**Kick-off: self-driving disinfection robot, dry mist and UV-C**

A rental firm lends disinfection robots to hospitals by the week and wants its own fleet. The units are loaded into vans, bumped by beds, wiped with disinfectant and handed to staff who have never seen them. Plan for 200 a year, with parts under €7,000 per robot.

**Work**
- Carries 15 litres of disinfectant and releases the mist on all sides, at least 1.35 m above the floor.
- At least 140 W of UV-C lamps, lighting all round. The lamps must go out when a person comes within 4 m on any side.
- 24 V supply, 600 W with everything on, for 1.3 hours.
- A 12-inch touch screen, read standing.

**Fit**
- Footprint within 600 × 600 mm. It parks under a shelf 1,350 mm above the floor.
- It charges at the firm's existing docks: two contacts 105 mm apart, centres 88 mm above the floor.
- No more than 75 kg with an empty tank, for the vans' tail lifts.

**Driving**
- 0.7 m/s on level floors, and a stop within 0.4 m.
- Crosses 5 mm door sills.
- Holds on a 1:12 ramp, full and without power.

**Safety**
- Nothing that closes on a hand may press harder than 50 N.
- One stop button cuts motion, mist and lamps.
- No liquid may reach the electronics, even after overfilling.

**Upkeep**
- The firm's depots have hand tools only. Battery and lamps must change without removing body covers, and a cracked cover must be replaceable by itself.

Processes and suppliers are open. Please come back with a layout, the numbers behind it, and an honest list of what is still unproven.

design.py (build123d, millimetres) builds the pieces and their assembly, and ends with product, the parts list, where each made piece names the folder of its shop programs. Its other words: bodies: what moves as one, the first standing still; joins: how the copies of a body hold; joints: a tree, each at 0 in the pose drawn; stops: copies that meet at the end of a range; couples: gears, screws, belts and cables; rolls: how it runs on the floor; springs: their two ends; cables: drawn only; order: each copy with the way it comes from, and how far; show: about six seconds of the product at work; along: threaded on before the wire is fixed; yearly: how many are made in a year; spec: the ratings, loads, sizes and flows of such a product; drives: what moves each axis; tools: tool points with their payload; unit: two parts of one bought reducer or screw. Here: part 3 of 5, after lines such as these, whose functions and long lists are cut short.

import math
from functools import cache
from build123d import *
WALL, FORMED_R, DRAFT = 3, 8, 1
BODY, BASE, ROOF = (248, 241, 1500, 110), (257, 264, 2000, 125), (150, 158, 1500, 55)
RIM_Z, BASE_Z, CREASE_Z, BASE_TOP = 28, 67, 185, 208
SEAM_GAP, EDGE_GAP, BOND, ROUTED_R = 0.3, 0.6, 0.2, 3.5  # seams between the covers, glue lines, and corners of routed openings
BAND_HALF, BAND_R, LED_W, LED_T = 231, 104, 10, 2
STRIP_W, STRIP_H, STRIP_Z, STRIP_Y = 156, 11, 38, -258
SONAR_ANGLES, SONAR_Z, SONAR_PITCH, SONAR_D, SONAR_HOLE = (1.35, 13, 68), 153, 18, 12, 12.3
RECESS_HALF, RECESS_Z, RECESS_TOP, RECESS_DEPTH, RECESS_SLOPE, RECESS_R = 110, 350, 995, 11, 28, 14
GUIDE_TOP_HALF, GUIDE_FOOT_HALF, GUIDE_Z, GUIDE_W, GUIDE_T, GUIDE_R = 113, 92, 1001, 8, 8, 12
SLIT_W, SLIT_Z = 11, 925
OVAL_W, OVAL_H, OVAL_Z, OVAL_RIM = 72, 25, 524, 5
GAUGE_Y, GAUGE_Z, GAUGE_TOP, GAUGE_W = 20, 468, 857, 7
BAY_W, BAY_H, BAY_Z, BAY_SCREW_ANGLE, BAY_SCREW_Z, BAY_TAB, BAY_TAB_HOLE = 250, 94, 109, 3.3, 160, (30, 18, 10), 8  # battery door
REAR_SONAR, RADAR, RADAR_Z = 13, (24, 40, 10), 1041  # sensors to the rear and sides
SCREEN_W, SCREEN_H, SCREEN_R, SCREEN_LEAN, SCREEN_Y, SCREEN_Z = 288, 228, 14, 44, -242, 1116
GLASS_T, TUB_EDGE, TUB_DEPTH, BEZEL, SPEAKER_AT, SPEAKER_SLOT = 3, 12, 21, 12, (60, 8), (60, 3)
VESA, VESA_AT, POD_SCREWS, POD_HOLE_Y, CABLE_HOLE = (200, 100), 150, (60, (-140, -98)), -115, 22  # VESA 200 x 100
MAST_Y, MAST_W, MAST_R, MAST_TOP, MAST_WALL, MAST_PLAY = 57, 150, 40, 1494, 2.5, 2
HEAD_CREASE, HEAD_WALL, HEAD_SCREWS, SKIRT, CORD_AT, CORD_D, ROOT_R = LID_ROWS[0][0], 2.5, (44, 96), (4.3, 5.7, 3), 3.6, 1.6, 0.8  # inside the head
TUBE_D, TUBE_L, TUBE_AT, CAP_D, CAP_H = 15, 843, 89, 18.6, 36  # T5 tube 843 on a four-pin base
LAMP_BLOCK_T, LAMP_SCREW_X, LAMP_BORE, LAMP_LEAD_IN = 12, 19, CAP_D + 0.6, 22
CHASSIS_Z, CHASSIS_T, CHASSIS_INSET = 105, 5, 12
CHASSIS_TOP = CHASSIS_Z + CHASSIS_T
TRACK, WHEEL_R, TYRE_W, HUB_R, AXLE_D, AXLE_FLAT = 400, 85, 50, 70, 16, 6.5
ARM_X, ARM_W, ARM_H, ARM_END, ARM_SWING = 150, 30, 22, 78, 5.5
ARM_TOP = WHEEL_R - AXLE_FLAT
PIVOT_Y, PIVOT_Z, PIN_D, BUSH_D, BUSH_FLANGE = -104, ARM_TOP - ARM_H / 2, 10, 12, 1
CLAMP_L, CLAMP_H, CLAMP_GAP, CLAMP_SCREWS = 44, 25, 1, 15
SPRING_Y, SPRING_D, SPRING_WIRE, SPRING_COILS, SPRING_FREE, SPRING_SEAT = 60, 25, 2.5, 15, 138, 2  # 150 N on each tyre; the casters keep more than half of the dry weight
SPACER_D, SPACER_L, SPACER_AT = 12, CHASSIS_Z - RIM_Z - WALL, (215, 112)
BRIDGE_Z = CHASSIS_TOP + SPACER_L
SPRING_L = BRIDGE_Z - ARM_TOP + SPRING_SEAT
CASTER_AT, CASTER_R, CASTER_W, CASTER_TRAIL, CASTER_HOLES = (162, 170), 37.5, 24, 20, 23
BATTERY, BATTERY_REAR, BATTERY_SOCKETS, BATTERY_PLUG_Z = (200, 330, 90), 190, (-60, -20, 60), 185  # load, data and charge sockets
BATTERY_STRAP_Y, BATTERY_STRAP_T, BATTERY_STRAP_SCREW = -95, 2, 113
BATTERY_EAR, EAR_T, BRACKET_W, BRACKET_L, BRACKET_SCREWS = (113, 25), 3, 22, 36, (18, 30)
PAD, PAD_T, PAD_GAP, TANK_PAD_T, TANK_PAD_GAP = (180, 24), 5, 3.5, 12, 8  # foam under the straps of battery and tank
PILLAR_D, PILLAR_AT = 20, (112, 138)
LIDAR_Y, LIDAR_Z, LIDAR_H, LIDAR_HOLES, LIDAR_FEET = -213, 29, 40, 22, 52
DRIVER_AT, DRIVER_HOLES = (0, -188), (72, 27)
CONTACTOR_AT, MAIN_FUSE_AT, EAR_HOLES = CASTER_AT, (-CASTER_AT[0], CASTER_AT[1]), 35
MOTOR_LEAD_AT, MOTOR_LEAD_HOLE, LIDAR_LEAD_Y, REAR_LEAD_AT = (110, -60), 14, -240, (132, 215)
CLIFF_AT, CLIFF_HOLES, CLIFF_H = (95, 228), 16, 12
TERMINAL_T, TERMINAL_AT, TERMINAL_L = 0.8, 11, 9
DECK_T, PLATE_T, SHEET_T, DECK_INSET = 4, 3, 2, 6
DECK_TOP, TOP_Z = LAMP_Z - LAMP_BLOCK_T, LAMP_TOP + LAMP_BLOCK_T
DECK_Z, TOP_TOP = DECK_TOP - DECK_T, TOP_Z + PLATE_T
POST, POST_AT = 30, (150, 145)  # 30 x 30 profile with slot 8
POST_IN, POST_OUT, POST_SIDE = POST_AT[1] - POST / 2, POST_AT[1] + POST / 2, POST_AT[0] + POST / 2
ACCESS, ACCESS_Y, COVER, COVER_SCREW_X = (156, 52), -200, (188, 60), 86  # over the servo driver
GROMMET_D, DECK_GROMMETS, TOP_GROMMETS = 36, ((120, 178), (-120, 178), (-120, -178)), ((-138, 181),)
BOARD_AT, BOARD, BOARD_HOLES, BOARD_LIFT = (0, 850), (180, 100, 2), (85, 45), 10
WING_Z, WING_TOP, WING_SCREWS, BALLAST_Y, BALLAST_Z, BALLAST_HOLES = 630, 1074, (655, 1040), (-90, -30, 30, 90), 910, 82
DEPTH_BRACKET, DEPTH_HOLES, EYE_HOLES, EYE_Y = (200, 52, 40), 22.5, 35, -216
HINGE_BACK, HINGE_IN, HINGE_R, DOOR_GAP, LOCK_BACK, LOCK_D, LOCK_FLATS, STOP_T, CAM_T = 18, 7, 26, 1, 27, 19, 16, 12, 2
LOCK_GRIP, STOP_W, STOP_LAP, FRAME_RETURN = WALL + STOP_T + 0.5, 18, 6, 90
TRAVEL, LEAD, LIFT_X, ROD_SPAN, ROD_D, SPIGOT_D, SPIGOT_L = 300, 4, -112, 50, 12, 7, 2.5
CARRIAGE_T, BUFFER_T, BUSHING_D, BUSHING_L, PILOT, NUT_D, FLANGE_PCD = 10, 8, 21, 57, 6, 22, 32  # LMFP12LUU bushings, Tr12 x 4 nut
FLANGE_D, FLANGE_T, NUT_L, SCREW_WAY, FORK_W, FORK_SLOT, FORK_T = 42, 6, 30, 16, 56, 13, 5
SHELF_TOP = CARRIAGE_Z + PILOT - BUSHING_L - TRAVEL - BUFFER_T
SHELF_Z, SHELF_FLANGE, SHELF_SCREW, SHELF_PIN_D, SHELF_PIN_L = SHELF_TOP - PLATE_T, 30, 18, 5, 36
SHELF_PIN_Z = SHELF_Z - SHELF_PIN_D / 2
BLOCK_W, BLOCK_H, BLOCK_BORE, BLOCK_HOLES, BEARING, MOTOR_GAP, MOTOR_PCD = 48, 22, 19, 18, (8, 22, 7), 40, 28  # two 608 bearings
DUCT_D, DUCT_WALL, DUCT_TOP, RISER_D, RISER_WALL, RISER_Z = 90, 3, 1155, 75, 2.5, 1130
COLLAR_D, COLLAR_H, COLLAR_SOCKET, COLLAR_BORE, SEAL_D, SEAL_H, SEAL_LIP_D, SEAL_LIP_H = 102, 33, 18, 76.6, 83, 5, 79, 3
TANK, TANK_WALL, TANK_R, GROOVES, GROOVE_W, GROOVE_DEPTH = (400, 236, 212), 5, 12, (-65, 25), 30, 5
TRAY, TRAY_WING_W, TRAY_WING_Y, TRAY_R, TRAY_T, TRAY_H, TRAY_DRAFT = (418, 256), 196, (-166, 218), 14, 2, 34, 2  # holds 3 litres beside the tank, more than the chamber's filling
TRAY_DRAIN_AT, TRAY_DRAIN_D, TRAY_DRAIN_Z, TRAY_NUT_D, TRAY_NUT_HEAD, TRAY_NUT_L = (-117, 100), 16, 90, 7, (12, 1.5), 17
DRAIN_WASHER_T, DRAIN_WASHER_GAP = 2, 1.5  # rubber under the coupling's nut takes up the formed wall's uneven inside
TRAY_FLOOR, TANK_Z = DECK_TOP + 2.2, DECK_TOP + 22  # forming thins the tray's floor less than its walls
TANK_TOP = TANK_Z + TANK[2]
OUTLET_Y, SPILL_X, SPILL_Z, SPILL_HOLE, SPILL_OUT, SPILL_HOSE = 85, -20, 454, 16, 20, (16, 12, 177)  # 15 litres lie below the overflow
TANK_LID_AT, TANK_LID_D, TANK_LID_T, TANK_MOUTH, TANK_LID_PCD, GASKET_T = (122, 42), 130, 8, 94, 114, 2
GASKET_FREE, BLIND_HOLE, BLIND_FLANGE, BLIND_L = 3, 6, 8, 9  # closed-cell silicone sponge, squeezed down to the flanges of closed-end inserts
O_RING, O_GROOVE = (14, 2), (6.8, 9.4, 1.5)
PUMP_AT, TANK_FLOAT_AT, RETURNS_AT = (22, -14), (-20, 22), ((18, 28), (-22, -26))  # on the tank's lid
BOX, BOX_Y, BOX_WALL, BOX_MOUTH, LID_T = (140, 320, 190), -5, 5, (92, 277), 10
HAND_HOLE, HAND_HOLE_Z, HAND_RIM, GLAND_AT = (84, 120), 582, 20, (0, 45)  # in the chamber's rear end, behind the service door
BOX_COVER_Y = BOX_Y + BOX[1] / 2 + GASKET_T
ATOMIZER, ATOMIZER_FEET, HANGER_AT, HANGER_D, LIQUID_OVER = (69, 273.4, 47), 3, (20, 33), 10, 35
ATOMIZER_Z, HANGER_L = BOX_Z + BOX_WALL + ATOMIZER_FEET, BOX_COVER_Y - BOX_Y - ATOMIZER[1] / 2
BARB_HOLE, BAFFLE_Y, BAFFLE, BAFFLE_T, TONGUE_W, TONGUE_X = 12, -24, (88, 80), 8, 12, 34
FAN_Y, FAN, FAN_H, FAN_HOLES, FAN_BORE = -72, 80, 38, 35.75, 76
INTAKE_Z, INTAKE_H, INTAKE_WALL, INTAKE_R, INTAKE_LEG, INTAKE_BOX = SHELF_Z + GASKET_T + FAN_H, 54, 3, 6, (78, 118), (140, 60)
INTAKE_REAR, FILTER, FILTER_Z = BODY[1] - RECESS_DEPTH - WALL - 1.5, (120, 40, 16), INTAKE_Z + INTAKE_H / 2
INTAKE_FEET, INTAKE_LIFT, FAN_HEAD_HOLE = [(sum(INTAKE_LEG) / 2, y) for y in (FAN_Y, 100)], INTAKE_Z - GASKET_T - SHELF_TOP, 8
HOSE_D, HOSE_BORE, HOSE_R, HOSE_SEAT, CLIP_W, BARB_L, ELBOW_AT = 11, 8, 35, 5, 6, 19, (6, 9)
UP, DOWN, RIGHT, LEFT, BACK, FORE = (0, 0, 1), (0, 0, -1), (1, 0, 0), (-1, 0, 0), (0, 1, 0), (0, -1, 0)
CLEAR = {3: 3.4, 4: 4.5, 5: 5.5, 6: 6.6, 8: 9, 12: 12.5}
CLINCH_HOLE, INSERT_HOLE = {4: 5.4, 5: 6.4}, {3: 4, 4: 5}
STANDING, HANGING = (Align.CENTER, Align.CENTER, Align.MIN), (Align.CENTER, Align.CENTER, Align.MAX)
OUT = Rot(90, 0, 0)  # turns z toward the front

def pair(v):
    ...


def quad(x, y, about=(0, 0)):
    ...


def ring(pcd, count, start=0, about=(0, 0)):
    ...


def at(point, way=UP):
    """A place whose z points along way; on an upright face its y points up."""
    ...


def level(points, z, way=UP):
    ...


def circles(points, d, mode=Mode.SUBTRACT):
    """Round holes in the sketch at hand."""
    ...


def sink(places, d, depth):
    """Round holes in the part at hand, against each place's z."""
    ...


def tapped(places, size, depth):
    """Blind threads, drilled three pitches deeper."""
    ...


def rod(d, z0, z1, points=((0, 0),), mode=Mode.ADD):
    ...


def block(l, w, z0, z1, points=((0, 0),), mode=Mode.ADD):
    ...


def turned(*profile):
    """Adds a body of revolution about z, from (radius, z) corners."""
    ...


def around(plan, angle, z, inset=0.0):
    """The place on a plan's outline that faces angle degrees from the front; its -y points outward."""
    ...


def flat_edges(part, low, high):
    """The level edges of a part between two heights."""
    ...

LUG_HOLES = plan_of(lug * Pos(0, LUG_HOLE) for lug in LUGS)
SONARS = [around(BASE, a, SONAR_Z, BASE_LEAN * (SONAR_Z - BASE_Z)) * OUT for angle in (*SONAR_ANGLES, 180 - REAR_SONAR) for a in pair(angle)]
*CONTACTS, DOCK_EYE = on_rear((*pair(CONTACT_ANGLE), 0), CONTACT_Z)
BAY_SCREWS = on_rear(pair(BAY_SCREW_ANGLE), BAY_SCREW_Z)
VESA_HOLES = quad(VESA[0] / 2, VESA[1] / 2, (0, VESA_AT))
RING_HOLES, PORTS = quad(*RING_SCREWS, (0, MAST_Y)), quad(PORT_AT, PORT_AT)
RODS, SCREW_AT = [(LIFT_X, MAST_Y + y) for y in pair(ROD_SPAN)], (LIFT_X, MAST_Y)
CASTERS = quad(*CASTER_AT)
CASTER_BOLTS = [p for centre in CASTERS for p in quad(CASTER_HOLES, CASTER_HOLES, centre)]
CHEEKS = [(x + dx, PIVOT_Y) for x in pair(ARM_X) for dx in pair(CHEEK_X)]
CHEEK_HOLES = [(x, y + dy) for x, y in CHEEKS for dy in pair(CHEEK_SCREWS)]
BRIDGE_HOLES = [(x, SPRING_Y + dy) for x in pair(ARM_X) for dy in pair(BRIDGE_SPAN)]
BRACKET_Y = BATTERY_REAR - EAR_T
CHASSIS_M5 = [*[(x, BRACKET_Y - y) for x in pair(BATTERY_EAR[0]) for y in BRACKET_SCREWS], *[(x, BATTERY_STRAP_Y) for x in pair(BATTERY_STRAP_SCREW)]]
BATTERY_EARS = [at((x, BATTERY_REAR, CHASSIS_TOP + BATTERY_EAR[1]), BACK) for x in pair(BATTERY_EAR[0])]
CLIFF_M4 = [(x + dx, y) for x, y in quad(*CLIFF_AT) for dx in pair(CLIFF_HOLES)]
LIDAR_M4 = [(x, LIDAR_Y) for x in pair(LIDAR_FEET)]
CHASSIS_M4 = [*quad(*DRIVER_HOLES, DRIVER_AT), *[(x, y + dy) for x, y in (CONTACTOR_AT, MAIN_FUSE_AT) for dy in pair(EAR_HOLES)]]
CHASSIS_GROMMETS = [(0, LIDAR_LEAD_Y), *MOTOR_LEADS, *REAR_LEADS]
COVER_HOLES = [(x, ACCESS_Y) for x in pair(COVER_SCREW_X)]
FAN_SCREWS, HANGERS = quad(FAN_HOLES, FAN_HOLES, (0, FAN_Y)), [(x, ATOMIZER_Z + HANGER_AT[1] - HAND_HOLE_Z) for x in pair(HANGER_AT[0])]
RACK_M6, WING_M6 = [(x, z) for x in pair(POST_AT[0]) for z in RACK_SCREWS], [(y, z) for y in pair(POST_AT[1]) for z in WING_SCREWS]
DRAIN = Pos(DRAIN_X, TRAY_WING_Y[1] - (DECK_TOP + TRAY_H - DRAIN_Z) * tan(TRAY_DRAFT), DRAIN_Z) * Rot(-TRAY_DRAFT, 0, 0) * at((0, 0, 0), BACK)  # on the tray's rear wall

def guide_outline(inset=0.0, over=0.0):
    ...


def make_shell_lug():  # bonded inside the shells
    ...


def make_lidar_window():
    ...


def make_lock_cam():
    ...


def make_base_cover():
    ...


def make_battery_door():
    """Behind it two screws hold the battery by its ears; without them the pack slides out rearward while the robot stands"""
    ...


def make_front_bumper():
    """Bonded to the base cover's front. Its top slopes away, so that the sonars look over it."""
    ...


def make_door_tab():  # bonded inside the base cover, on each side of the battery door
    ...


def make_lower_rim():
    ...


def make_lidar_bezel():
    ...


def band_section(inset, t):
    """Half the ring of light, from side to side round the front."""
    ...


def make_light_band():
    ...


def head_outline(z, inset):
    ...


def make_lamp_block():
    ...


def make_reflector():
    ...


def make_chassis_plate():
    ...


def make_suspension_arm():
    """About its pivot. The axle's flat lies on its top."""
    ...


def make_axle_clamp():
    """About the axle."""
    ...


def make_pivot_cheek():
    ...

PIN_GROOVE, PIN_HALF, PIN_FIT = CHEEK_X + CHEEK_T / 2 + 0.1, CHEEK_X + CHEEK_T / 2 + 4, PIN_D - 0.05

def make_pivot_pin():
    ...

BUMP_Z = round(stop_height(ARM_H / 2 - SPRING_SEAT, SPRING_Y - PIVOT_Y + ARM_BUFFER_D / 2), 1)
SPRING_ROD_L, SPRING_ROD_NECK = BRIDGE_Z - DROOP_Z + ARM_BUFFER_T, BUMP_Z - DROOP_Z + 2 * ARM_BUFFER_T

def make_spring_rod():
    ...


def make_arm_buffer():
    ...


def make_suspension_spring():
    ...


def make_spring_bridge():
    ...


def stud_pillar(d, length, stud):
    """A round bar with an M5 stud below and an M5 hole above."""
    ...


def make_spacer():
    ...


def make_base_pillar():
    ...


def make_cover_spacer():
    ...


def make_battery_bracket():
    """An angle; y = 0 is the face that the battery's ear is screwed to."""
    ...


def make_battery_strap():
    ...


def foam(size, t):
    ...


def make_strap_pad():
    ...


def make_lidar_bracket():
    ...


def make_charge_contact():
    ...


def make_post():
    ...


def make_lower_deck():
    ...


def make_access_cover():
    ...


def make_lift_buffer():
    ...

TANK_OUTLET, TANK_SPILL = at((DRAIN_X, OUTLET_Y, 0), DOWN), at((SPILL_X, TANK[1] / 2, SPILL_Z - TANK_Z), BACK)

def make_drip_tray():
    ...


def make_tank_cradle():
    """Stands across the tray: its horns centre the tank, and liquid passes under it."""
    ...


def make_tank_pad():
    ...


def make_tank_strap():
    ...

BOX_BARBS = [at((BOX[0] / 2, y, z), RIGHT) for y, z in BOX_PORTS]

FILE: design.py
@cache
def intake_form(inset):
    """From the filter box behind the service door, round the chimney, to a hood on the fan."""
    inner, outer, hood = INTAKE_LEG[0] + inset, INTAKE_LEG[1] - inset, FAN / 2 + INTAKE_R - inset
    side, fore, rear = INTAKE_BOX[0] / 2 - inset, INTAKE_REAR - INTAKE_BOX[1] + inset, INTAKE_REAR - inset
    with BuildPart() as form:
        with BuildSketch(Plane.XY.offset(INTAKE_Z + inset)) as plan:
            Polygon((-hood, FAN_Y - hood), (outer, FAN_Y - hood), (outer, rear), (-side, rear), (-side, fore), (inner, fore), (inner, FAN_Y + hood), (-hood, FAN_Y + hood), align=None)
            hollow = plan.vertices().filter_by_position(Axis.X, inner - 1, inner + 1)
            fillet(plan.vertices() - hollow, INTAKE_R + 2 - inset)
            fillet(plan.vertices().filter_by_position(Axis.X, inner - 1, inner + 1), INTAKE_R + inset)
        extrude(amount=INTAKE_H - 2 * inset)
        fillet(flat_edges(form, 0, TOP_Z), INTAKE_R - inset)
    return form.part


INTAKE_MOUTH = at((0, INTAKE_REAR, FILTER_Z), BACK)


def filter_seat():
    with BuildSketch() as seat:
        RectangleRounded(*FILTER[:2], ROUTED_R)
    return seat.sketch


def make_air_intake():
    """The fan draws only through this, so no room air passes the electronics. It lies on the fan, over the heads of its screws, and on two spacers."""
    with BuildPart() as duct:
        add(intake_form(0))
        add(intake_form(INTAKE_WALL), mode=Mode.SUBTRACT)
        extrude(INTAKE_MOUTH * filter_seat(), -INTAKE_WALL - 1, mode=Mode.SUBTRACT)
        for points, d in (([(0, FAN_Y)], FAN_BORE), (FAN_SCREWS, FAN_HEAD_HOLE), (INTAKE_FEET, BLIND_HOLE)):
            sink(level(points, INTAKE_Z, DOWN), d, INTAKE_WALL)
    return duct.part


def make_intake_filter():
    """Open-cell foam, which strips the fog from the air; cut a little larger than its seat, and pulled out to be rinsed."""
    return foam((FILTER[0] + 2, FILTER[1] + 2), FILTER[2])


def make_atomizer_hanger():
    return stud_pillar(HANGER_D, HANGER_L, 10)


def make_control_board():
    with BuildPart() as board:
        with BuildSketch():
            RectangleRounded(*BOARD[:2], 3)
            circles(quad(*BOARD_HOLES), 3.2)
        extrude(amount=BOARD[2])
    return board.part


# ---- Standard fasteners
@cache
def screw(size, length, head="button"):
    d, h = {"button": {3: (5.7, 1.65), 4: (7.6, 2.2), 5: (9.5, 2.75), 6: (10.5, 3.3), 8: (14, 4.4)},
            "cap": {3: (5.5, 3), 4: (7, 4), 5: (8.5, 5), 6: (10, 6)}}[head][size]
    crown = {"button": [(size / 2, 0), (d / 2, 0), (d / 2, 0.15 * h), (0.45 * d, 0.4 * h), (0.36 * d, 0.75 * h), (0.23 * d + 0.4, h), (0, h)],
             "cap": [(size / 2, 0), (d / 2, 0), (d / 2, 0.9 * h), (0.45 * d, h), (0, h)]}[head]
    with BuildPart() as fastener:
        turned((0, -length), (size / 2 - 0.4, -length), (size / 2, 0.4 - length), *crown)
        with BuildSketch(Plane.XY.offset(crown[-1][1])):
            RegularPolygon(size * (0.4 if head == "cap" else 0.3), 6, major_radius=False)
        extrude(amount=-0.55 * h, mode=Mode.SUBTRACT)
    return fastener.part


def hexagon(flats, z0, z1):
    with BuildSketch(Plane.XY.offset(z0)) as outline:
        RegularPolygon(flats / 2, 6, major_radius=False)
    extrude(outline.sketch, z1 - z0)


@cache
def nut(size, flats, height):
    with BuildPart() as fastener:
        hexagon(flats, 0, height)
        rod(size, 0, height, mode=Mode.SUBTRACT)
    return fastener.part


@cache
def clinch_nut(size):
    with BuildPart() as fastener:
        rod({4: 7.9, 5: 8.7}[size], 0, 2)
        rod(CLINCH_HOLE[size], -0.9, 0)
        rod(size, -1, 2, mode=Mode.SUBTRACT)
    return fastener.part


@cache
def sleeve(d, bore, z0, z1, flange=None):
    """A bush, insert, ring or plain rod; a flange (across, thick) stands on z = 0."""
    with BuildPart() as part:
        rod(d, z0, z1)
        if flange:
            rod(flange[0], 0, flange[1])
        if bore:
            rod(bore, z0, max(z1, flange[1] if flange else z1), mode=Mode.SUBTRACT)
    return part.part


def make_e_clip():
    with BuildPart() as clip:
        with BuildSketch():
            Circle(8)
            Circle(4, mode=Mode.SUBTRACT)
            Polygon((0, -3.4), (4, -3.4), (9, -5), (9, 5), (4, 3.4), (0, 3.4), align=None, mode=Mode.SUBTRACT)
        extrude(amount=1)
    return clip.part


def make_slot_nut():
    """For slot 8; z = 0 is the post's face. Its sprung ball bears on the slot's floor, so it stays where it is put."""
    half = [(3.9, -0.8), (3.9, -2.2), (7.8, -2.2), (7.8, -4.9), (5.7, -7)]
    with BuildPart() as fastener:
        with BuildSketch(Plane.XZ):
            Polygon(*half, *[(-x, z) for x, z in half[::-1]], align=None)
        extrude(amount=8, both=True)
        with Locations((0, 5.5, -7)):
            Sphere(2)
        rod(6, -8, 0, mode=Mode.SUBTRACT)
    return fastener.part


def hex_spacer(length):
    with BuildPart() as spacer:
        hexagon(7, -length, 0)
        rod(4, 0, 8)
        rod(4, -length, 10 - length, mode=Mode.SUBTRACT)
    return spacer.part


def make_blind_insert():
    """Closed at its end, so that no screw opens a way into the liquid; z = 0 is the wall's face."""
    body = BLIND_HOLE / 2 + 0.04
    with BuildPart() as insert:
        turned((0, -BLIND_L), (body - 0.4, -BLIND_L), (body, 0.4 - BLIND_L), (body, 0), (BLIND_FLANGE / 2, 0), (BLIND_FLANGE / 2, GASKET_T), (2, GASKET_T), (2, 2 - BLIND_L), (0, 2 - BLIND_L))
    return insert.part


def make_tray_nut():
    """A closed rivet nut with a seal under its head; z = 0 is the tray's floor."""
    (head, t), body = TRAY_NUT_HEAD, TRAY_NUT_D / 2 + 0.02
    with BuildPart() as fastener:
        turned((0, -TRAY_NUT_L), (body - 0.5, -TRAY_NUT_L), (body, 0.5 - TRAY_NUT_L), (body, 0), (head / 2, 0), (head / 2, t), (2.5, t), (2.5, 3 - TRAY_NUT_L), (0, 3 - TRAY_NUT_L))
    return fastener.part


def make_o_ring():
    with BuildPart() as seal:
        Torus(sum(O_RING) / 2, O_RING[1] / 2)
    return seal.part


def o_groove(way):
    """Corners of the O-ring's groove in a flange at z = 0, from the outside in."""
    inner, outer, depth = O_GROOVE
    return (outer, 0), (outer, way * depth), (inner, way * depth), (inner, 0)


def make_duct_seal():
    """Its lip is drawn free, half a millimetre into the riser; z = 0 is its back."""
    outer, lip = SEAL_D / 2 + 0.15, RISER_D / 2 - 0.5
    with BuildPart() as seal:
        turned((outer, 0), (outer, -SEAL_H), (lip + 3, -SEAL_H), (lip + 3, -1.5), (lip + 2.5, -1.5), (lip + 1, -4), (lip, -4), (lip, -3.5), (lip + 2, 0))
    return seal.part


def make_ring_terminal():
    with BuildPart() as terminal:
        rod(12, 0, TERMINAL_T)
        block(5, TERMINAL_AT, 0, TERMINAL_T, [(0, -TERMINAL_AT / 2)])
        rod(5.6, 0, TERMINAL_L, [(0, -TERMINAL_AT)])
        rod(6.4, 0, TERMINAL_T, mode=Mode.SUBTRACT)
    return terminal.part


def make_screw_bush():
    """A slit bush that clips into the top plate; z = 0 is the plate's top."""
    with BuildPart() as bush:
        turned((4, 1), (7, 1), (7, 0), (5, 0), (5, -PLATE_T - 0.1), (5.4, -PLATE_T - 0.1), (4.7, -5), (4, -5))
        block(10, 1.5, -5, 1, [(5, 0)], Mode.SUBTRACT)
    return bush.part


@cache
def grommet(hole, bore, wall):
    with BuildPart() as rubber:
        rod(hole, 0, wall)
        for z in (-2, wall):
            rod(hole + (5 if hole > 20 else 2), z, z + 2)
        rod(bore, -2, wall + 2, mode=Mode.SUBTRACT)
    return rubber.part


def make_gland():
    with BuildPart() as gland:
        hexagon(15, 0, 3.5)
        turned((0, -8), (6, -8), (6, 5.5), (8.35, 5.5), (8.35, 16), (6, 22), (0, 22))
        rod(6, -8, 22, mode=Mode.SUBTRACT)
    return gland.part


# ---- Bought units but for tubes, screen, locks and sensor faces
def make_hub_brake():
    """Inside the stator: springs apply it, and 24 V lifts it."""
    return sleeve(84, AXLE_D, -9, 13)


def make_hub_stator():
    """Axle with its flat, and the wound stator; z = 0 is the middle of the tyre."""
    inboard = ARM_X - TRACK / 2
    with BuildPart() as stator:
        rod(AXLE_D, inboard - ARM_W / 2 - 5, TYRE_W / 2 - 5)
        block(2 * AXLE_D, 10, inboard - ARM_W / 2 - 5, inboard + ARM_W / 2, [(0, -AXLE_FLAT - 5)], Mode.SUBTRACT)
        rod(24, inboard + ARM_W / 2, -TYRE_W / 2 - 0.5)
        rod(2 * HUB_R - 18, -13, 13)
        add(make_hub_brake(), mode=Mode.SUBTRACT)
        rod(8, inboard - ARM_W / 2 - 5, -13, mode=Mode.SUBTRACT)
    return stator.part


def make_hub_rotor():
    half, bore = TYRE_W / 2, AXLE_D / 2 + 0.05
    with BuildPart() as rotor:
        turned((bore, -half), (HUB_R, -half), (HUB_R, half - 3), (HUB_R - 12, half - 3), (HUB_R - 20, half), (0, half), (0, half - 4), (bore, half - 4), (bore, 14), (20, 14), (20, 18),
               (HUB_R - 8.5, 18), (HUB_R - 8.5, -20), (20, -20), (20, -14), (bore, -14))
    return rotor.part


def tyre(d, bore, width, edge):
    with BuildPart() as tread:
        rod(d, -width / 2, width / 2)
        fillet(tread.edges().filter_by(GeomType.CIRCLE), edge)
        rod(bore, -width / 2, width / 2, mode=Mode.SUBTRACT)
    return tread.part


def make_caster_plate():
    with BuildPart() as plate:
        with BuildSketch():
            RectangleRounded(60, 60, 6)
            circles(quad(CASTER_HOLES, CASTER_HOLES), CLEAR[5])
        extrude(amount=-3)
        rod(44, -10, -3)
        rod(12, -17, -10)
    return plate.part


def make_caster_fork():
    """z = 0 is the caster's mounting face."""
    axle = CASTER_R - CHASSIS_Z
    with BuildPart() as fork:
        with BuildSketch(Plane.YZ):
            Polygon((-16, -14), (CASTER_TRAIL - 8, axle - 3), (CASTER_TRAIL, axle - 9), (CASTER_TRAIL + 9, axle - 3), (17, -14), align=None)
        extrude(amount=CASTER_W / 2 + 3.5, both=True)
        block(CASTER_W + 2, 100, -100, 0, mode=Mode.SUBTRACT)
        rod(48, -15, -10.05)
        rod(12.1, -15, -10, mode=Mode.SUBTRACT)
        with Locations(at((0, CASTER_TRAIL, axle), RIGHT)):
            Cylinder(4, CASTER_W + 12)
    return fork.part


def cased(l, w, h, holes, ears=(0, 0), sockets=(), fins=0, post=False):
    """A closed unit on a 3 mm foot with M4 holes; sockets: (x, y, length, width) of its keyed plugs."""
    with BuildPart() as unit:
        with BuildSketch():
            RectangleRounded(l + 2 * ears[0], w + 2 * ears[1], 3)
            circles(holes, CLEAR[4])
        extrude(amount=3)
        with BuildSketch():
            RectangleRounded(l, w, 3)
        extrude(amount=h)
        for x, y, length, width in sockets:
            block(length, width, 8, 20, [(x, y)])
        if post:
            rod(18, h, h + 8)
        if fins:
            block(5, w, h - 8, h, [((k - (fins - 1) / 2) * 9, 0) for k in range(fins)], Mode.SUBTRACT)
    return unit.part


def make_battery():
    """y = 0 is its rear end, with two ears, a handle and three keyed sockets."""
    with BuildPart() as pack:
        block(*BATTERY[:2], 0, BATTERY[2], [(0, -BATTERY[1] / 2)])
        fillet([e for e in pack.edges() if e.center().Y < -1], 4)
        block(2 * BATTERY_EAR[0] + 18, EAR_T, BATTERY_EAR[1] - 11, BATTERY_EAR[1] + 11, [(0, -EAR_T / 2)])
        sink([at((x, 0, BATTERY_EAR[1]), BACK) for x in pair(BATTERY_EAR[0])], CLEAR[5], EAR_T)
        block(110, 36, 30, 40, [(0, 18)])
        block(90, 28, 30, 40, [(0, 14)], Mode.SUBTRACT)
        block(24, 18, BATTERY_PLUG_Z - CHASSIS_TOP - 8, BATTERY_PLUG_Z - CHASSIS_TOP + 8, [(x, 9) for x in BATTERY_SOCKETS])
    return pack.part


def make_lidar():
    """Upside down: z = 0 is its foot, and the turret hangs below."""
    with BuildPart() as lidar:
        with BuildSketch():
            RectangleRounded(58, 58, 8)
        extrude(amount=-20)
        rod(54, -LIDAR_H, -20)
        block(12, 8, 0, 8)
        sink(level(quad(LIDAR_HOLES, LIDAR_HOLES), 0), 3, 8)
    return lidar.part


def make_sonar():
    with BuildPart() as sonar:
        rod(SONAR_D, -6, -0.3, [(0, y) for y in pair(SONAR_PITCH / 2)])
        block(18, 36, -16, -WALL - 1.2)
    return sonar.part


def make_dock_receiver():
    with BuildPart() as receiver:
        rod(SONAR_D, -6, -0.3)
        block(24, 18, -16, -WALL - 0.1)
    return receiver.part


def make_led_ring():
    with BuildPart() as strip:
        extrude(band_section(WALL, LED_T), LED_W)
    return strip.part


def make_guide_leds():
    with BuildPart() as strip:
        with BuildSketch():
            add(guide_outline(1, -2))
            add(guide_outline(GUIDE_W - 1), mode=Mode.SUBTRACT)
        extrude(amount=LED_T)
    return strip.part


def slab(l, w, h, threads=()):
    """A small unit that stands on z = 0, with M3 or M4 holes in its foot: (x, size)."""
    with BuildPart() as unit:
        block(l, w, 0, h)
        fillet(unit.edges().filter_by(Axis.Z), min(w / 4, 4))
        for x, size in threads:
            rod(size, 0, 8, [(x, 0)], Mode.SUBTRACT)
    return unit.part


def make_display_glass():
    with BuildPart() as glass:
        with BuildSketch():
            with Locations((0, SCREEN_H / 2)):
                RectangleRounded(SCREEN_W, SCREEN_H, SCREEN_R)
        extrude(amount=-GLASS_T)
        fillet(glass.edges().group_by(Axis.Z)[-1], 1.5)
        block(246, 184.5, -GLASS_T, 0, [(0, SCREEN_H / 2)], Mode.SUBTRACT)
    return glass.part


def make_display_panel():
    with BuildPart() as panel:
        block(246, 184.5, -GLASS_T, 0, [(0, SCREEN_H / 2)])
        block(SCREEN_W - 2 * BEZEL - 4, SCREEN_H - 2 * BEZEL - 6, -GLASS_T - 4, -GLASS_T, [(0, SCREEN_H / 2)])
        block(VESA[0] + 20, VESA[1] + 16, WALL - TUB_DEPTH, -GLASS_T - 4, [(0, VESA_AT)])
        sink(level(VESA_HOLES, WALL - TUB_DEPTH, DOWN), 4, 8)
    return panel.part


LAMP_PINS = quad(3.2, 3.2)


def make_lamp_base():
    with BuildPart() as base:
        rod(CAP_D, 0, CAP_H)
        rod(2.4, -8, 0, LAMP_PINS)
    return base.part


def make_lamp_socket():
    with BuildPart() as socket:
        rod(LAMP_BORE - 2 * BOND, 0, LAMP_BLOCK_T)
        rod(2.4, 3, LAMP_BLOCK_T, LAMP_PINS, Mode.SUBTRACT)
    return socket.part


def make_hinge_leaf():
    """About the hinge's axis; its foot is bonded inside the shell."""
    foot = WALL - HINGE_IN
    with BuildPart() as leaf:
        block(28, 2, -9, 9, [(1, foot + 1)])
        for z in pair(6.6):
            block(10, 7.5, z - 1.4, z + 1.4, [(0, foot + 3.75)])
        rod(4.1, -9, 9, mode=Mode.SUBTRACT)
    return leaf.part


def make_hinge_neck():
    foot = WALL - HINGE_IN
    with BuildPart() as neck:
        with BuildSketch():
            Circle(HINGE_R + 1.5)
            Circle(HINGE_R - 1.5, mode=Mode.SUBTRACT)
            with Locations((-2, foot)):
                Rectangle(50, 50, align=Align.MIN, mode=Mode.INTERSECT)
            with Locations((-2, 0)):
                Rectangle(4, HINGE_R, align=Align.MIN)
            with Locations((HINGE_R - 3, foot)):
                Rectangle(20, 2.5, align=Align.MIN)
        extrude(amount=5, both=True)
        rod(4, -8, 8)
    return neck.part


def make_lock_barrel():
    with BuildPart() as barrel:
        add(sleeve(LOCK_D, 12, 0.5 - LOCK_GRIP, 0, (22, 2)))
        block(LOCK_D, 4, -LOCK_GRIP, 0, [(0, y) for y in pair(LOCK_FLATS / 2 + 2)], Mode.SUBTRACT)
    return barrel.part


def make_lock_plug():
    with BuildPart() as plug:
        rod(11.9, -LOCK_GRIP, 2)
        block(5, 5, -LOCK_GRIP - CAM_T + 0.1, -LOCK_GRIP)
        block(8, 1.6, -4, 2, mode=Mode.SUBTRACT)
        rod(3, -LOCK_GRIP - CAM_T, -8, mode=Mode.SUBTRACT)
    return plug.part


def make_key_switch():
    with BuildPart() as switch:
        turned((0, -28), (8, -28), (8, -14), (LOCK_D / 2, -14), (LOCK_D / 2, 0), (11, 0), (11, 1), (9, 2.5), (0, 2.5))
        block(1.6, 8, -4, 2.5, mode=Mode.SUBTRACT)
    return switch.part


def make_stop_button():
    with BuildPart() as button:
        turned((0, -40), (10, -40), (10, -14), (11, -14), (11, 0), (15, 0), (15, 6), (9, 8), (9, 14), (20, 16), (20, 22), (14, 27), (0, 29))
    return button.part


def make_lead_screw():
    """z = 0 is the top of its bearings."""
    top = TOP_Z - SHELF_Z
    with BuildPart() as spindle:
        turned((0, -40), (3, -40), (3, -27), (4, -27), (4, 0), (6, 0), (6, top - 5), (3.98, top - 5), (3.98, top + 6), (0, top + 6))
        block(4, 8, -40, -29, [(4.5, 0)], Mode.SUBTRACT)
    return spindle.part


def flanged(d, bore, length):
    """A ball bushing; its pilot stands above z = 0."""
    with BuildPart() as part:
        rod(d, PILOT - length, PILOT)
        rod(FLANGE_D, -FLANGE_T, 0)
        rod(bore, PILOT - length, PILOT, mode=Mode.SUBTRACT)
        rod(CLEAR[4], -FLANGE_T, 0, ring(FLANGE_PCD, 4, 45), Mode.SUBTRACT)
    return part.part


def make_lead_nut():
    """z = 0 is the face that carries the buffer."""
    with BuildPart() as part:
        turned((6.02, 0), (6.02, -NUT_L), (NUT_D / 2, -NUT_L), (NUT_D / 2, -FLANGE_T), (FLANGE_D / 2, -FLANGE_T), (FLANGE_D / 2, 0))
        rod(4, -FLANGE_T, 0, ring(FLANGE_PCD, 4, 45), Mode.SUBTRACT)
    return part.part


def make_guide_rod():
    """Its spigots stand in reamed holes, which set the rods' distance."""
    length = TOP_Z - SHELF_TOP
    with BuildPart() as bar:
        rod(ROD_D, 0, length)
        rod(SPIGOT_D - 0.03, -SPIGOT_L, length + SPIGOT_L)
        chamfer([e for e in bar.edges().filter_by(GeomType.CIRCLE) if e.radius > SPIGOT_D / 2 or not -1 < e.center().Z < length + 1], 0.4)
        tapped([at((0, 0, length + SPIGOT_L)), at((0, 0, -SPIGOT_L), DOWN)], 5, 14)
    return bar.part


COUPLING_SCREWS = ((9.5, 5), (8.5, 20))  # the set screws' heads, which bear on the shafts' flats


def make_coupling():
    with BuildPart() as coupling:
        rod(20, 0, 25)
        rod(8, 0, 12, mode=Mode.SUBTRACT)
        rod(6, 12, 25, mode=Mode.SUBTRACT)
        sink([at((10, 0, z), RIGHT) for _, z in COUPLING_SCREWS], 4, 10)
    return coupling.part


def make_lift_motor_shaft():
    with BuildPart() as shaft:
        rod(8, -9.9, 24)
        block(4, 8, 10, 24, [(5.5, 0)], Mode.SUBTRACT)
    return shaft.part


def make_lift_motor():
    with BuildPart() as motor:
        turned((0, -112), (14, -112), (14, -98), (18.5, -98), (18.5, -40), (18, -40), (18, 0), (10, 0), (10, 2), (4.05, 2), (4.05, -10), (0, -10))
        sink(level(ring(MOTOR_PCD, 4), 0), 3, 8)
    return motor.part


def make_fan_frame():
    with BuildPart() as frame:
        with BuildSketch():
            RectangleRounded(FAN, FAN, 4)
            circles([(0, 0)], FAN_BORE)
            circles(quad(FAN_HOLES, FAN_HOLES), CLEAR[4])
        extrude(amount=FAN_H)
        block(FAN - 2, 4, 0, 4)
        block(4, FAN - 2, 0, 4)
        rod(34, 0, 6)
        rod(26, 6, 26)
    return frame.part


def make_fan_impeller():
    with BuildPart() as impeller:
        rod(34, 6.5, FAN_H - 2)
        with Locations(*[Rot(0, 0, 72 * k) * Pos(25, 0, 21) * Rot(40, 0, 0) for k in range(5)]):
            Box(20, 1.6, 28)
        rod(26.1, 6, 26.05, mode=Mode.SUBTRACT)
    return impeller.part


def make_atomizer():
    with BuildPart() as atomizer:
        block(*ATOMIZER[:2], 0, ATOMIZER[2])
        fillet(atomizer.edges().filter_by(Axis.Z), 10)
        sink(level([(x, 46 * k) for x in pair(17) for k in range(-2, 3)], ATOMIZER[2]), 20, 4)
        sink([at((x, ATOMIZER[1] / 2, HANGER_AT[1]), BACK) for x in pair(HANGER_AT[0])], 5, 12)
        rod(10, -ATOMIZER_FEET, 0, quad(24, 120))
    return atomizer.part

def straight_barb(hole, d):
    """For a hose of bore d; z = 0 is the wall's face."""
    r, stub, flange = d / 2, hole / 2 - 0.05, hole / 2 + 3
    with BuildPart() as barb:
        turned((r - 0.8, -5), (stub, -5), (stub, 0), (flange, 0), (flange, 3), (r, 3), (r, BARB_L - 6), (r + 0.6, BARB_L - 6), (r - 0.1, BARB_L), (r - 0.8, BARB_L))
    return barb.part


def make_hose_barb():
    return straight_barb(BARB_HOLE, HOSE_BORE)


def make_overflow_barb():
    return straight_barb(SPILL_HOLE, SPILL_HOSE[1])


def spigot(place, root, d=HOSE_BORE):
    """Adds a barbed and bored spigot along the place's z, from root behind it."""
    r = d / 2
    with BuildPart(mode=Mode.PRIVATE) as tip:
        turned((0, -root), (r, -root), (r, BARB_L - 6), (r + 0.6, BARB_L - 6), (r - 0.1, BARB_L), (0, BARB_L))
    add(place * tip.part)
    sink([place * Pos(0, 0, BARB_L)], d - 1.6, BARB_L + root)


ELBOW_END, VALVE_OUT = at((ELBOW_AT[0], 0, ELBOW_AT[1]), RIGHT), TANK_LID_AT[0] + RETURNS_AT[1][0] - BOX[0] / 2
VALVE_END, SPILL_END, COUPLING_END = at((0, -11, VALVE_OUT), FORE), at((0, -11, SPILL_OUT), FORE), at((0, 0, -12), DOWN)


def make_hose_elbow():
    stub, top = BARB_HOLE / 2 - 0.05, ELBOW_AT[1] + 5
    with BuildPart() as elbow:
        turned((0, -5), (stub, -5), (stub, 0), (9, 0), (9, 2), (5.5, 2), (5.5, top), (0, top))
        spigot(ELBOW_END, ELBOW_AT[0])
        rod(6.6, -5, top - 1.5, mode=Mode.SUBTRACT)
    return elbow.part


def make_spill_valve():
    """An elbow with a flap inside, which holds the fan's air and opens for liquid; z = 0 is the tank's wall."""
    stub, top = SPILL_HOLE / 2 - 0.05, SPILL_OUT + 9
    with BuildPart() as valve:
        turned((0, -5), (stub, -5), (stub, 0), (13, 0), (13, 3), (10, 3), (10, top), (0, top))
        spigot(SPILL_END, 11, SPILL_HOSE[1])
        rod(SPILL_HOSE[1], -5, top - 2, mode=Mode.SUBTRACT)
    return valve.part


def make_drain_coupling():
    """Shut until the drain hose is plugged in; z = 0 is the tray's wall."""
    with BuildPart() as coupling:
        turned((0, -12), (6, -12), (6, 0), *o_groove(1)[::-1], (11, 0), (11, 15), (5, 15), (5, 5), (0, 5))
        spigot(COUPLING_END, 15)
    return coupling.part


def make_pump():
    """A submersible pump on its riser; z = 0 is the underside of the lid."""
    foot = TANK_Z + TANK_WALL + 4 - TANK_TOP - GASKET_T
    with BuildPart() as pump:
        turned((3.2, foot), (19, foot), (19, foot + 55), (6, foot + 60), (6, -5), (11, -5), (11, 0), *o_groove(-1), (6, 0), (6, 18), (4, 18), (4, 28), (4.6, 28), (3.9, 34), (3.2, 34))
    return pump.part


def float_switch(length, float_at):
    """z = 0 is the wet side of the lid or wall."""
    with BuildPart() as switch:
        turned((0, -length), (4, -length), (4, -5), (11, -5), (11, 0), *o_groove(-1), (6, 0), (6, 20), (0, 20))
        rod(22, -float_at - 10, 10 - float_at)
    return switch.part


def make_drain_valve():
    """An angle valve: z = 0 is the chamber's wall, and its outlet points to -y."""
    with BuildPart() as valve:
        turned((0, -14), (6, -14), (6, 0), *o_groove(1)[::-1], (11, 0), (11, 4), (7, 4), (7, VALVE_OUT), (0, VALVE_OUT))
        block(24, 22, VALVE_OUT - 12, VALVE_OUT + 12)
        with Locations(at((0, 11, VALVE_OUT), BACK)):
            Cylinder(11.5, 32, align=STANDING)
        spigot(VALVE_END, 11)
        rod(6.6, -14, VALVE_OUT + 3.5, mode=Mode.SUBTRACT)
    return valve.part


def hose(a, b, run=None, d=HOSE_D, bore=HOSE_BORE, r=HOSE_R):
    """Between two barbs: round one bend, or with a run straight off each and a slope between."""
    start, end = ((barb * Pos(0, 0, HOSE_SEAT)).position for barb in (a, b))
    corners = [(barb * Pos(0, 0, run)).position for barb in (a, b)] if run else [(end.X, end.Y, start.Z)]
    with BuildPart() as tube:
        with BuildLine() as way:
            FilletPolyline(start, *corners, end, radius=r)
        with BuildSketch(Plane(a).offset(HOSE_SEAT)):
            Circle(d / 2)
            Circle(bore / 2, mode=Mode.SUBTRACT)
        sweep(path=way.line)
    return tube.part


def make_head_cord():
    """A ring of cord in the corner between skirt and rim."""
    with BuildPart() as cord:
        way = head_outline(HEAD_CREASE - 0.7, CORD_AT).wire()
        with BuildSketch(Plane(way @ 0, z_dir=way % 0)):
            Circle(CORD_D / 2)
        sweep(path=way)
    return cord.part


# ---- Where the copies stand. Of a pair, the one at +x (the robot's left) comes first.
FLIP = Rot(180, 0, 0)
SIDES = pair(1)
HUBS = [at((s * TRACK / 2, 0, WHEEL_R), (s, 0, 0)) for s in SIDES]
SPRINGS = [(x, SPRING_Y) for x in pair(ARM_X)]
SPRING_ROD_Z, WASHER_T = BRIDGE_Z - SPRING_ROD_L, 1.6
SHELLS = [Rot(0, 0, a) for a in (0, 90, 180, 270)]
FACE = Pos(0, WALL - BODY[1], 0) * OUT  # the inside of the front shell
LID_Z, FAN_Z, BOARD_Y = SHELF_Z - LID_T, SHELF_Z + GASKET_T, POST_OUT + BOARD_LIFT
TANK_LID = Pos(*TANK_LID_AT, TANK_TOP + GASKET_T)
LID_BARB, LID_ELBOW = TANK_LID * Pos(*RETURNS_AT[0], TANK_LID_T), TANK_LID * Pos(*RETURNS_AT[1], TANK_LID_T) * Rot(0, 0, -90)
OUTLET, SPILL = Pos(0, 0, TANK_Z) * TANK_OUTLET * Rot(0, 0, -90), Pos(0, 0, TANK_Z) * TANK_SPILL
VALVE, BOX_FLOAT = BOX_BARBS[2] * Rot(0, 0, 90), BOX_BARBS[3] * Pos(0, 0, -BOX_WALL)
HOSE_ENDS = [(BOX_BARBS[0], TANK_LID * Pos(*PUMP_AT, 15)), (VALVE * VALVE_END, LID_ELBOW * ELBOW_END), (OUTLET * ELBOW_END, DRAIN * COUPLING_END)]
OVERFLOW_ENDS = (BOX_BARBS[1], LID_BARB)
BOX_COVER = at((0, BOX_COVER_Y, HAND_HOLE_Z), BACK)
on_cover = lambda points, out=0: [BOX_COVER * Pos(*p, out) for p in points]
BAY_TABS = [p * Pos(0, 0, -WALL - 0.13) * Rot(0, 0, turn) for p, turn in zip(BAY_SCREWS, (0, 180))]
INTAKE_INSERTS = level(INTAKE_FEET, INTAKE_Z, DOWN)
SHELF_PINS = [at((x, y, SHELF_PIN_Z), (0, y / POST_AT[1], 0)) for x, y in quad(*POST_AT)]
RADARS = [FACE * Pos(0, (SLIT_Z + GUIDE_Z) / 2 - 4, -0.05), *[around(BODY, a, RADAR_Z, WALL + 0.06) * OUT for a in (90, 180, 270)]]
HEAD = Pos(0, MAST_Y, MAST_TOP)
BEARINGS = level([SCREW_AT], SHELF_Z - 2 * BEARING[2]) + level([SCREW_AT], SHELF_Z - BEARING[2])
rack = lambda points, out=0: [at((x, POST_OUT + out, z), BACK) for x, z in points]
wing = lambda points, out=0: [at((-POST_SIDE - out, y, z), LEFT) for y, z in points]
SHELF_NUTS = [at((x, y, SHELF_Z + SHELF_SCREW), (0, -y / POST_IN, 0)) for x, y in quad(POST_AT[0], POST_IN)]
BRACKET_NUTS = [at((x, -POST_OUT, OVAL_Z), FORE) for x in pair(POST_AT[0])]
SLOT_NUTS = SHELF_NUTS + rack(RACK_M6) + wing(WING_M6) + BRACKET_NUTS
DEPTH_CAMERA = at((0, -POST_OUT - DEPTH_BRACKET[1] - SHEET_T, OVAL_Z), FORE)
BULKHEADS = [TANK_LID * Pos(*PUMP_AT) * FLIP, TANK_LID * Pos(*TANK_FLOAT_AT) * FLIP, BOX_FLOAT * FLIP, BOX_BARBS[2], DRAIN]  # z points at the flange
BULKHEAD_WALLS = (TANK_LID_T, TANK_LID_T, BOX_WALL, BOX_WALL, TRAY_T + DRAIN_WASHER_GAP)
STUDS = [contact * Pos(0, 0, -WALL - 0.02) * FLIP for contact in CONTACTS]  # inside the base cover
SQUEEZE, NUT_H = Pos(0, 0, (GASKET_T - GASKET_FREE) / 2), 5.2
GAUGE = at((BODY[0] - RECESS_DEPTH - WALL, GAUGE_Y, (GAUGE_Z + GAUGE_TOP) / 2), RIGHT) * Rot(0, 0, 90)

if __name__ == "__main__":
    caster_plate, caster_fork, caster_wheel = make_caster_plate(), make_caster_fork(), tyre(2 * CASTER_R, 8.1, CASTER_W, 4)
    hub_stator, hub_rotor, hub_tyre = make_hub_stator(), make_hub_rotor(), tyre(2 * WHEEL_R, 2 * HUB_R, TYRE_W, 8)
    arm, clamp, cheek, pin, e_clip = make_suspension_arm(), make_axle_clamp(), make_pivot_cheek(), make_pivot_pin(), make_e_clip()
    spring, spring_rod, bridge, arm_buffer = make_suspension_spring(), make_spring_rod(), make_spring_bridge(), make_arm_buffer()
    spacer, cover_spacer, base_pillar, post, slot_nut = make_spacer(), make_cover_spacer(), make_base_pillar(), make_post(), make_slot_nut()
    sonar, contact, band, led_ring, lug = make_sonar(), make_charge_contact(), make_light_band(), make_led_ring(), make_shell_lug()
    lamp_block, reflector, lamp_base, lamp_socket = make_lamp_block(), make_reflector(), make_lamp_base(), make_lamp_socket()
    strap, overflow_barb, hanger, lift_buffer, door_tab = make_tank_strap(), make_overflow_barb(), make_atomizer_hanger(), make_lift_buffer(), make_door_tab()
    guide_rod, bushing, wide_washer = make_guide_rod(), flanged(BUSHING_D, ROD_D + 0.04, BUSHING_L), sleeve(18, 6.4, 0, WASHER_T)
    tank_pad, blind_insert, o_ring, terminal, lock_barrel = make_tank_pad(), make_blind_insert(), make_o_ring(), make_ring_terminal(), make_lock_barrel()
    battery_bracket, cradle, tray_nut, radar = make_battery_bracket(), make_tank_cradle(), make_tray_nut(), slab(*RADAR)
    hinge_leaf, hinge_neck, lock_plug, lock_cam = make_hinge_leaf(), make_hinge_neck(), make_lock_plug(), make_lock_cam()
    ballast = cased(40, 150, 28, [(0, z) for z in pair(BALLAST_HOLES)], (0, 14), [(13, z, 12, 10) for z in pair(80)])
    relay = cased(30, 30, 28, [(0, 22)], (0, 14), [(0, -20, 24, 10), (19, 0, 8, 16)])
    ears, terminals = [(0, y) for y in pair(EAR_HOLES)], [(x, 0, 10, 30) for x in pair(25)]
    cliff_sensor = cased(22, 16, CLIFF_H, [(x, 0) for x in pair(CLIFF_HOLES)], (10, 0))
    wide_clip = sleeve(SPILL_HOSE[0] + 1.6, SPILL_HOSE[0], HOSE_SEAT + 1, HOSE_SEAT + 1 + CLIP_W)
    assembly = Compound(children=[
        Pos(0, 0, CHASSIS_Z) * make_chassis_plate(),  # Chassis plate-1
        *[p * grommet(MOTOR_LEAD_HOLE, MOTOR_LEAD_HOLE - 4, CHASSIS_T) for p in level(CHASSIS_GROMMETS, CHASSIS_Z)],  # Chassis grommet
        *[p * caster_plate for p in level(CASTERS, CHASSIS_Z)],  # Caster plate
        *[p * caster_fork for p in level(CASTERS, CHASSIS_Z)],  # Caster fork
        *[at((x, y + CASTER_TRAIL, CASTER_R), RIGHT) * caster_wheel for x, y in CASTERS],  # Caster wheel
        *[p * screw(5, 8) for p in level(CASTER_BOLTS, CHASSIS_Z - 3, DOWN)],  # Caster screw
        *[Pos(x, PIVOT_Y, PIVOT_Z) * arm for x in pair(ARM_X)],  # Suspension arm
        *[at((x + s * ARM_W / 2, PIVOT_Y, PIVOT_Z), (s, 0, 0)) * sleeve(BUSH_D, PIN_D, -10, 0, (18, BUSH_FLANGE - 0.05)) for x in pair(ARM_X) for s in SIDES],  # Pivot bush
        *[p * hub_stator for p in HUBS],  # Hub stator
        *[p * make_hub_brake() for p in HUBS],  # Hub brake
        *[p * hub_rotor for p in HUBS],  # Hub rotor
        *[p * hub_tyre for p in HUBS],  # Tyre
        *[Pos(x, 0, WHEEL_R) * clamp for x in pair(ARM_X)],  # Axle clamp
        *[Pos(x, y, ARM_TOP + CLAMP_GAP + CLAMP_H) * screw(6, 40, "cap") for x in pair(ARM_X) for y in pair(CLAMP_SCREWS)],  # Clamp screw
        *[p * cheek for p in level(CHEEKS, PIVOT_Z)],  # Pivot cheek
        *[at((x, PIVOT_Y, PIVOT_Z), RIGHT) * pin for x in pair(ARM_X)],  # Pivot pin
        *[at((x + s * (PIN_GROOVE + 0.025), PIVOT_Y, PIVOT_Z), (s, 0, 0)) * Rot(0, 0, 90) * e_clip for x in pair(ARM_X) for s in SIDES],  # E-clip
        *[p * screw(5, 16, "cap") for p in level(CHEEK_HOLES, CHASSIS_TOP)],  # Cheek screw
        *[p * spacer for p in level(BRIDGE_HOLES, CHASSIS_TOP) + level(quad(*SPACER_AT), RIM_Z + WALL) + level(RING_HOLES, TOP_TOP)],  # Spacer
        *[p * spring for p in level(SPRINGS, BRIDGE_Z - SPRING_L)],  # Suspension spring
        *[p * bridge for p in level(SPRINGS, BRIDGE_Z)],  # Spring bridge
        *[p * screw(5, 16) for p in level(BRIDGE_HOLES, CHASSIS_Z, DOWN) + level(BRIDGE_HOLES, BRIDGE_Z + CHASSIS_T)],  # Bridge screw
        *[p * spring_rod for p in level(SPRINGS, SPRING_ROD_Z)],  # Spring rod
        *[p * arm_buffer for p in level(SPRINGS, BUMP_Z) + level(SPRINGS, SPRING_ROD_Z)],  # Arm buffer
        *[p * wide_washer for p in level(SPRINGS, SPRING_ROD_Z, DOWN)],  # Buffer washer
        *[p * screw(6, 12) for p in level(SPRINGS, SPRING_ROD_Z - WASHER_T, DOWN)],  # Buffer screw
        *[p * screw(6, 16) for p in level(SPRINGS, BRIDGE_Z + CHASSIS_T)],  # Spring rod screw
        *[Pos(x, BRACKET_Y, CHASSIS_TOP) * battery_bracket for x in pair(BATTERY_EAR[0])],  # Battery bracket
        Pos(0, BATTERY_REAR, CHASSIS_TOP) * make_battery(),  # Battery-1
        Pos(0, BATTERY_STRAP_Y, CHASSIS_TOP) * make_battery_strap(),  # Battery strap-1
        *[p * screw(5, 8) for p in level(CHASSIS_M5[:4], CHASSIS_TOP + PLATE_T) + level(CHASSIS_M5[4:], CHASSIS_TOP + BATTERY_STRAP_T)],  # Battery screw
        Pos(0, BATTERY_STRAP_Y, CHASSIS_TOP + BATTERY[2] + PAD_GAP - PAD_T) * make_strap_pad(),  # Strap pad-1
        Location() * make_battery_door(),  # Battery door-1
        *[p * screw(4, 10) for p in BAY_SCREWS],  # Battery door screw
        *[p * Pos(0, 0, -BAY_TAB[2]) * door_tab for p in BAY_TABS],  # Door tab
        *[p * sleeve(INSERT_HOLE[4], 4, -8, 0) for p in BAY_TABS],  # Tab insert
        *[p * screw(5, 12) for p in BATTERY_EARS],  # Ear screw
        *[p * cliff_sensor for p in level(quad(*CLIFF_AT), CHASSIS_Z, DOWN)],  # Cliff sensor
        *[p * screw(4, 8) for p in level(CLIFF_M4, CHASSIS_Z - 3, DOWN)],  # Cliff screw
        at((0, LIDAR_Y, CHASSIS_Z), DOWN) * make_lidar_bracket(),  # Lidar bracket-1
        Pos(0, LIDAR_Y, LIDAR_Z + LIDAR_H) * make_lidar(),  # Lidar-1
        *[p * screw(3, 8) for p in level(quad(LIDAR_HOLES, LIDAR_HOLES, (0, LIDAR_Y)), LIDAR_Z + LIDAR_H + SHEET_T)],  # Lidar screw
        *[p * screw(4, 6) for p in level(LIDAR_M4, CHASSIS_Z - SHEET_T, DOWN)],  # Lidar bracket screw
        Pos(*DRIVER_AT, CHASSIS_TOP) * cased(128, 80, 32, quad(*DRIVER_HOLES), (14, 0), [(x, 0, 10, 44) for x in pair(69)], 12),  # Servo driver-1
        Pos(*CONTACTOR_AT, CHASSIS_TOP) * cased(40, 54, 48, ears, (0, 15), terminals, post=True),  # Contactor-1
        Pos(*MAIN_FUSE_AT, CHASSIS_TOP) * cased(40, 40, 30, ears, (0, 22), terminals, post=True),  # Main fuse-1
        *[p * screw(4, 8) for p in level(CHASSIS_M4, CHASSIS_TOP + 3)],  # Chassis screw
        *[p * base_pillar for p in level(quad(*PILLAR_AT), CHASSIS_TOP)],  # Base pillar
        *[p * screw(8, 20) for p in level(quad(*PILLAR_AT), CHASSIS_Z, DOWN) + level(quad(*PILLAR_AT), DECK_TOP)],  # Pillar screw
        *[p * cover_spacer for p in level(quad(*SPACER_AT), CHASSIS_TOP)],  # Cover spacer
        Location() * make_lower_rim(),  # Lower rim-1
        Location() * make_lidar_bezel(),  # Lidar bezel-1
        at((0, STRIP_Y + WALL, STRIP_Z), FORE) * make_lidar_window(),  # Lidar window-1
        Location() * make_base_cover(),  # Base cover-1
        Location() * make_front_bumper(),  # Front bumper-1
        *[p * screw(5, 12) for p in level(quad(*SPACER_AT), RIM_Z, DOWN) + level(quad(*SPACER_AT), BASE_TOP)],  # Cover screw
        *[p * sonar for p in SONARS],  # Sonar
        DOCK_EYE * make_dock_receiver(),  # Dock receiver-1
        *[p * contact for p in CONTACTS],  # Charge contact
        *[p * wide_washer for p in STUDS],  # Contact washer
        *[p * Pos(0, 0, WASHER_T + z) * nut(6, 10, NUT_H) for z in (0, NUT_H + TERMINAL_T) for p in STUDS],  # Contact nut
        *[p * Pos(0, 0, WASHER_T + NUT_H) * terminal for p in STUDS],  # Ring terminal
        *[turn * Pos(0, 0, BASE_TOP) * band for turn in SHELLS[::2]],  # Light band
        *[turn * Pos(0, 0, BASE_TOP + 8) * led_ring for turn in SHELLS[::2]],  # Band LEDs
        Pos(0, 0, DECK_Z) * make_lower_deck(),  # Lower deck-1
        *[p * sleeve(5, 0, 0, 12) for p in level(LUG_HOLES, DECK_Z)],  # Shell pin
        *[p * clinch_nut(5) for p in [ear * Pos(0, 0, -EAR_T - PLATE_T) * FLIP for ear in BATTERY_EARS] + level(LUG_HOLES, TOP_Z, DOWN)],  # Clinch nut M5
        *[p * grommet(GROMMET_D, GROMMET_D - 4, DECK_T) for p in level(DECK_GROMMETS, DECK_Z)],  # Deck grommet
        Pos(0, ACCESS_Y, DECK_TOP) * make_access_cover(),  # Access cover-1
        *[p * screw(4, 6) for p in level(COVER_HOLES, DECK_TOP + SHEET_T)],  # Access screw
        *[p * post for p in level(quad(*POST_AT), DECK_TOP)],  # Post
        *[p * screw(8, 20) for p in level(quad(*POST_AT), DECK_Z, DOWN) + level(quad(*POST_AT), TOP_TOP)],  # Post screw
        *[p * sleeve(SHELF_PIN_D + 0.06, 3, POST / 2 - 6 - SHELF_PIN_L, POST / 2 - 6) for p in SHELF_PINS],  # Shelf pin
        *[p * slot_nut for p in SLOT_NUTS],  # Slot nut
        *[p * Pos(0, 0, PLATE_T if p in SHELF_NUTS else SHEET_T) * screw(6, 10) for p in SLOT_NUTS],  # Slot screw
        Pos(0, 0, DECK_TOP) * make_drip_tray(),  # Drip tray-1
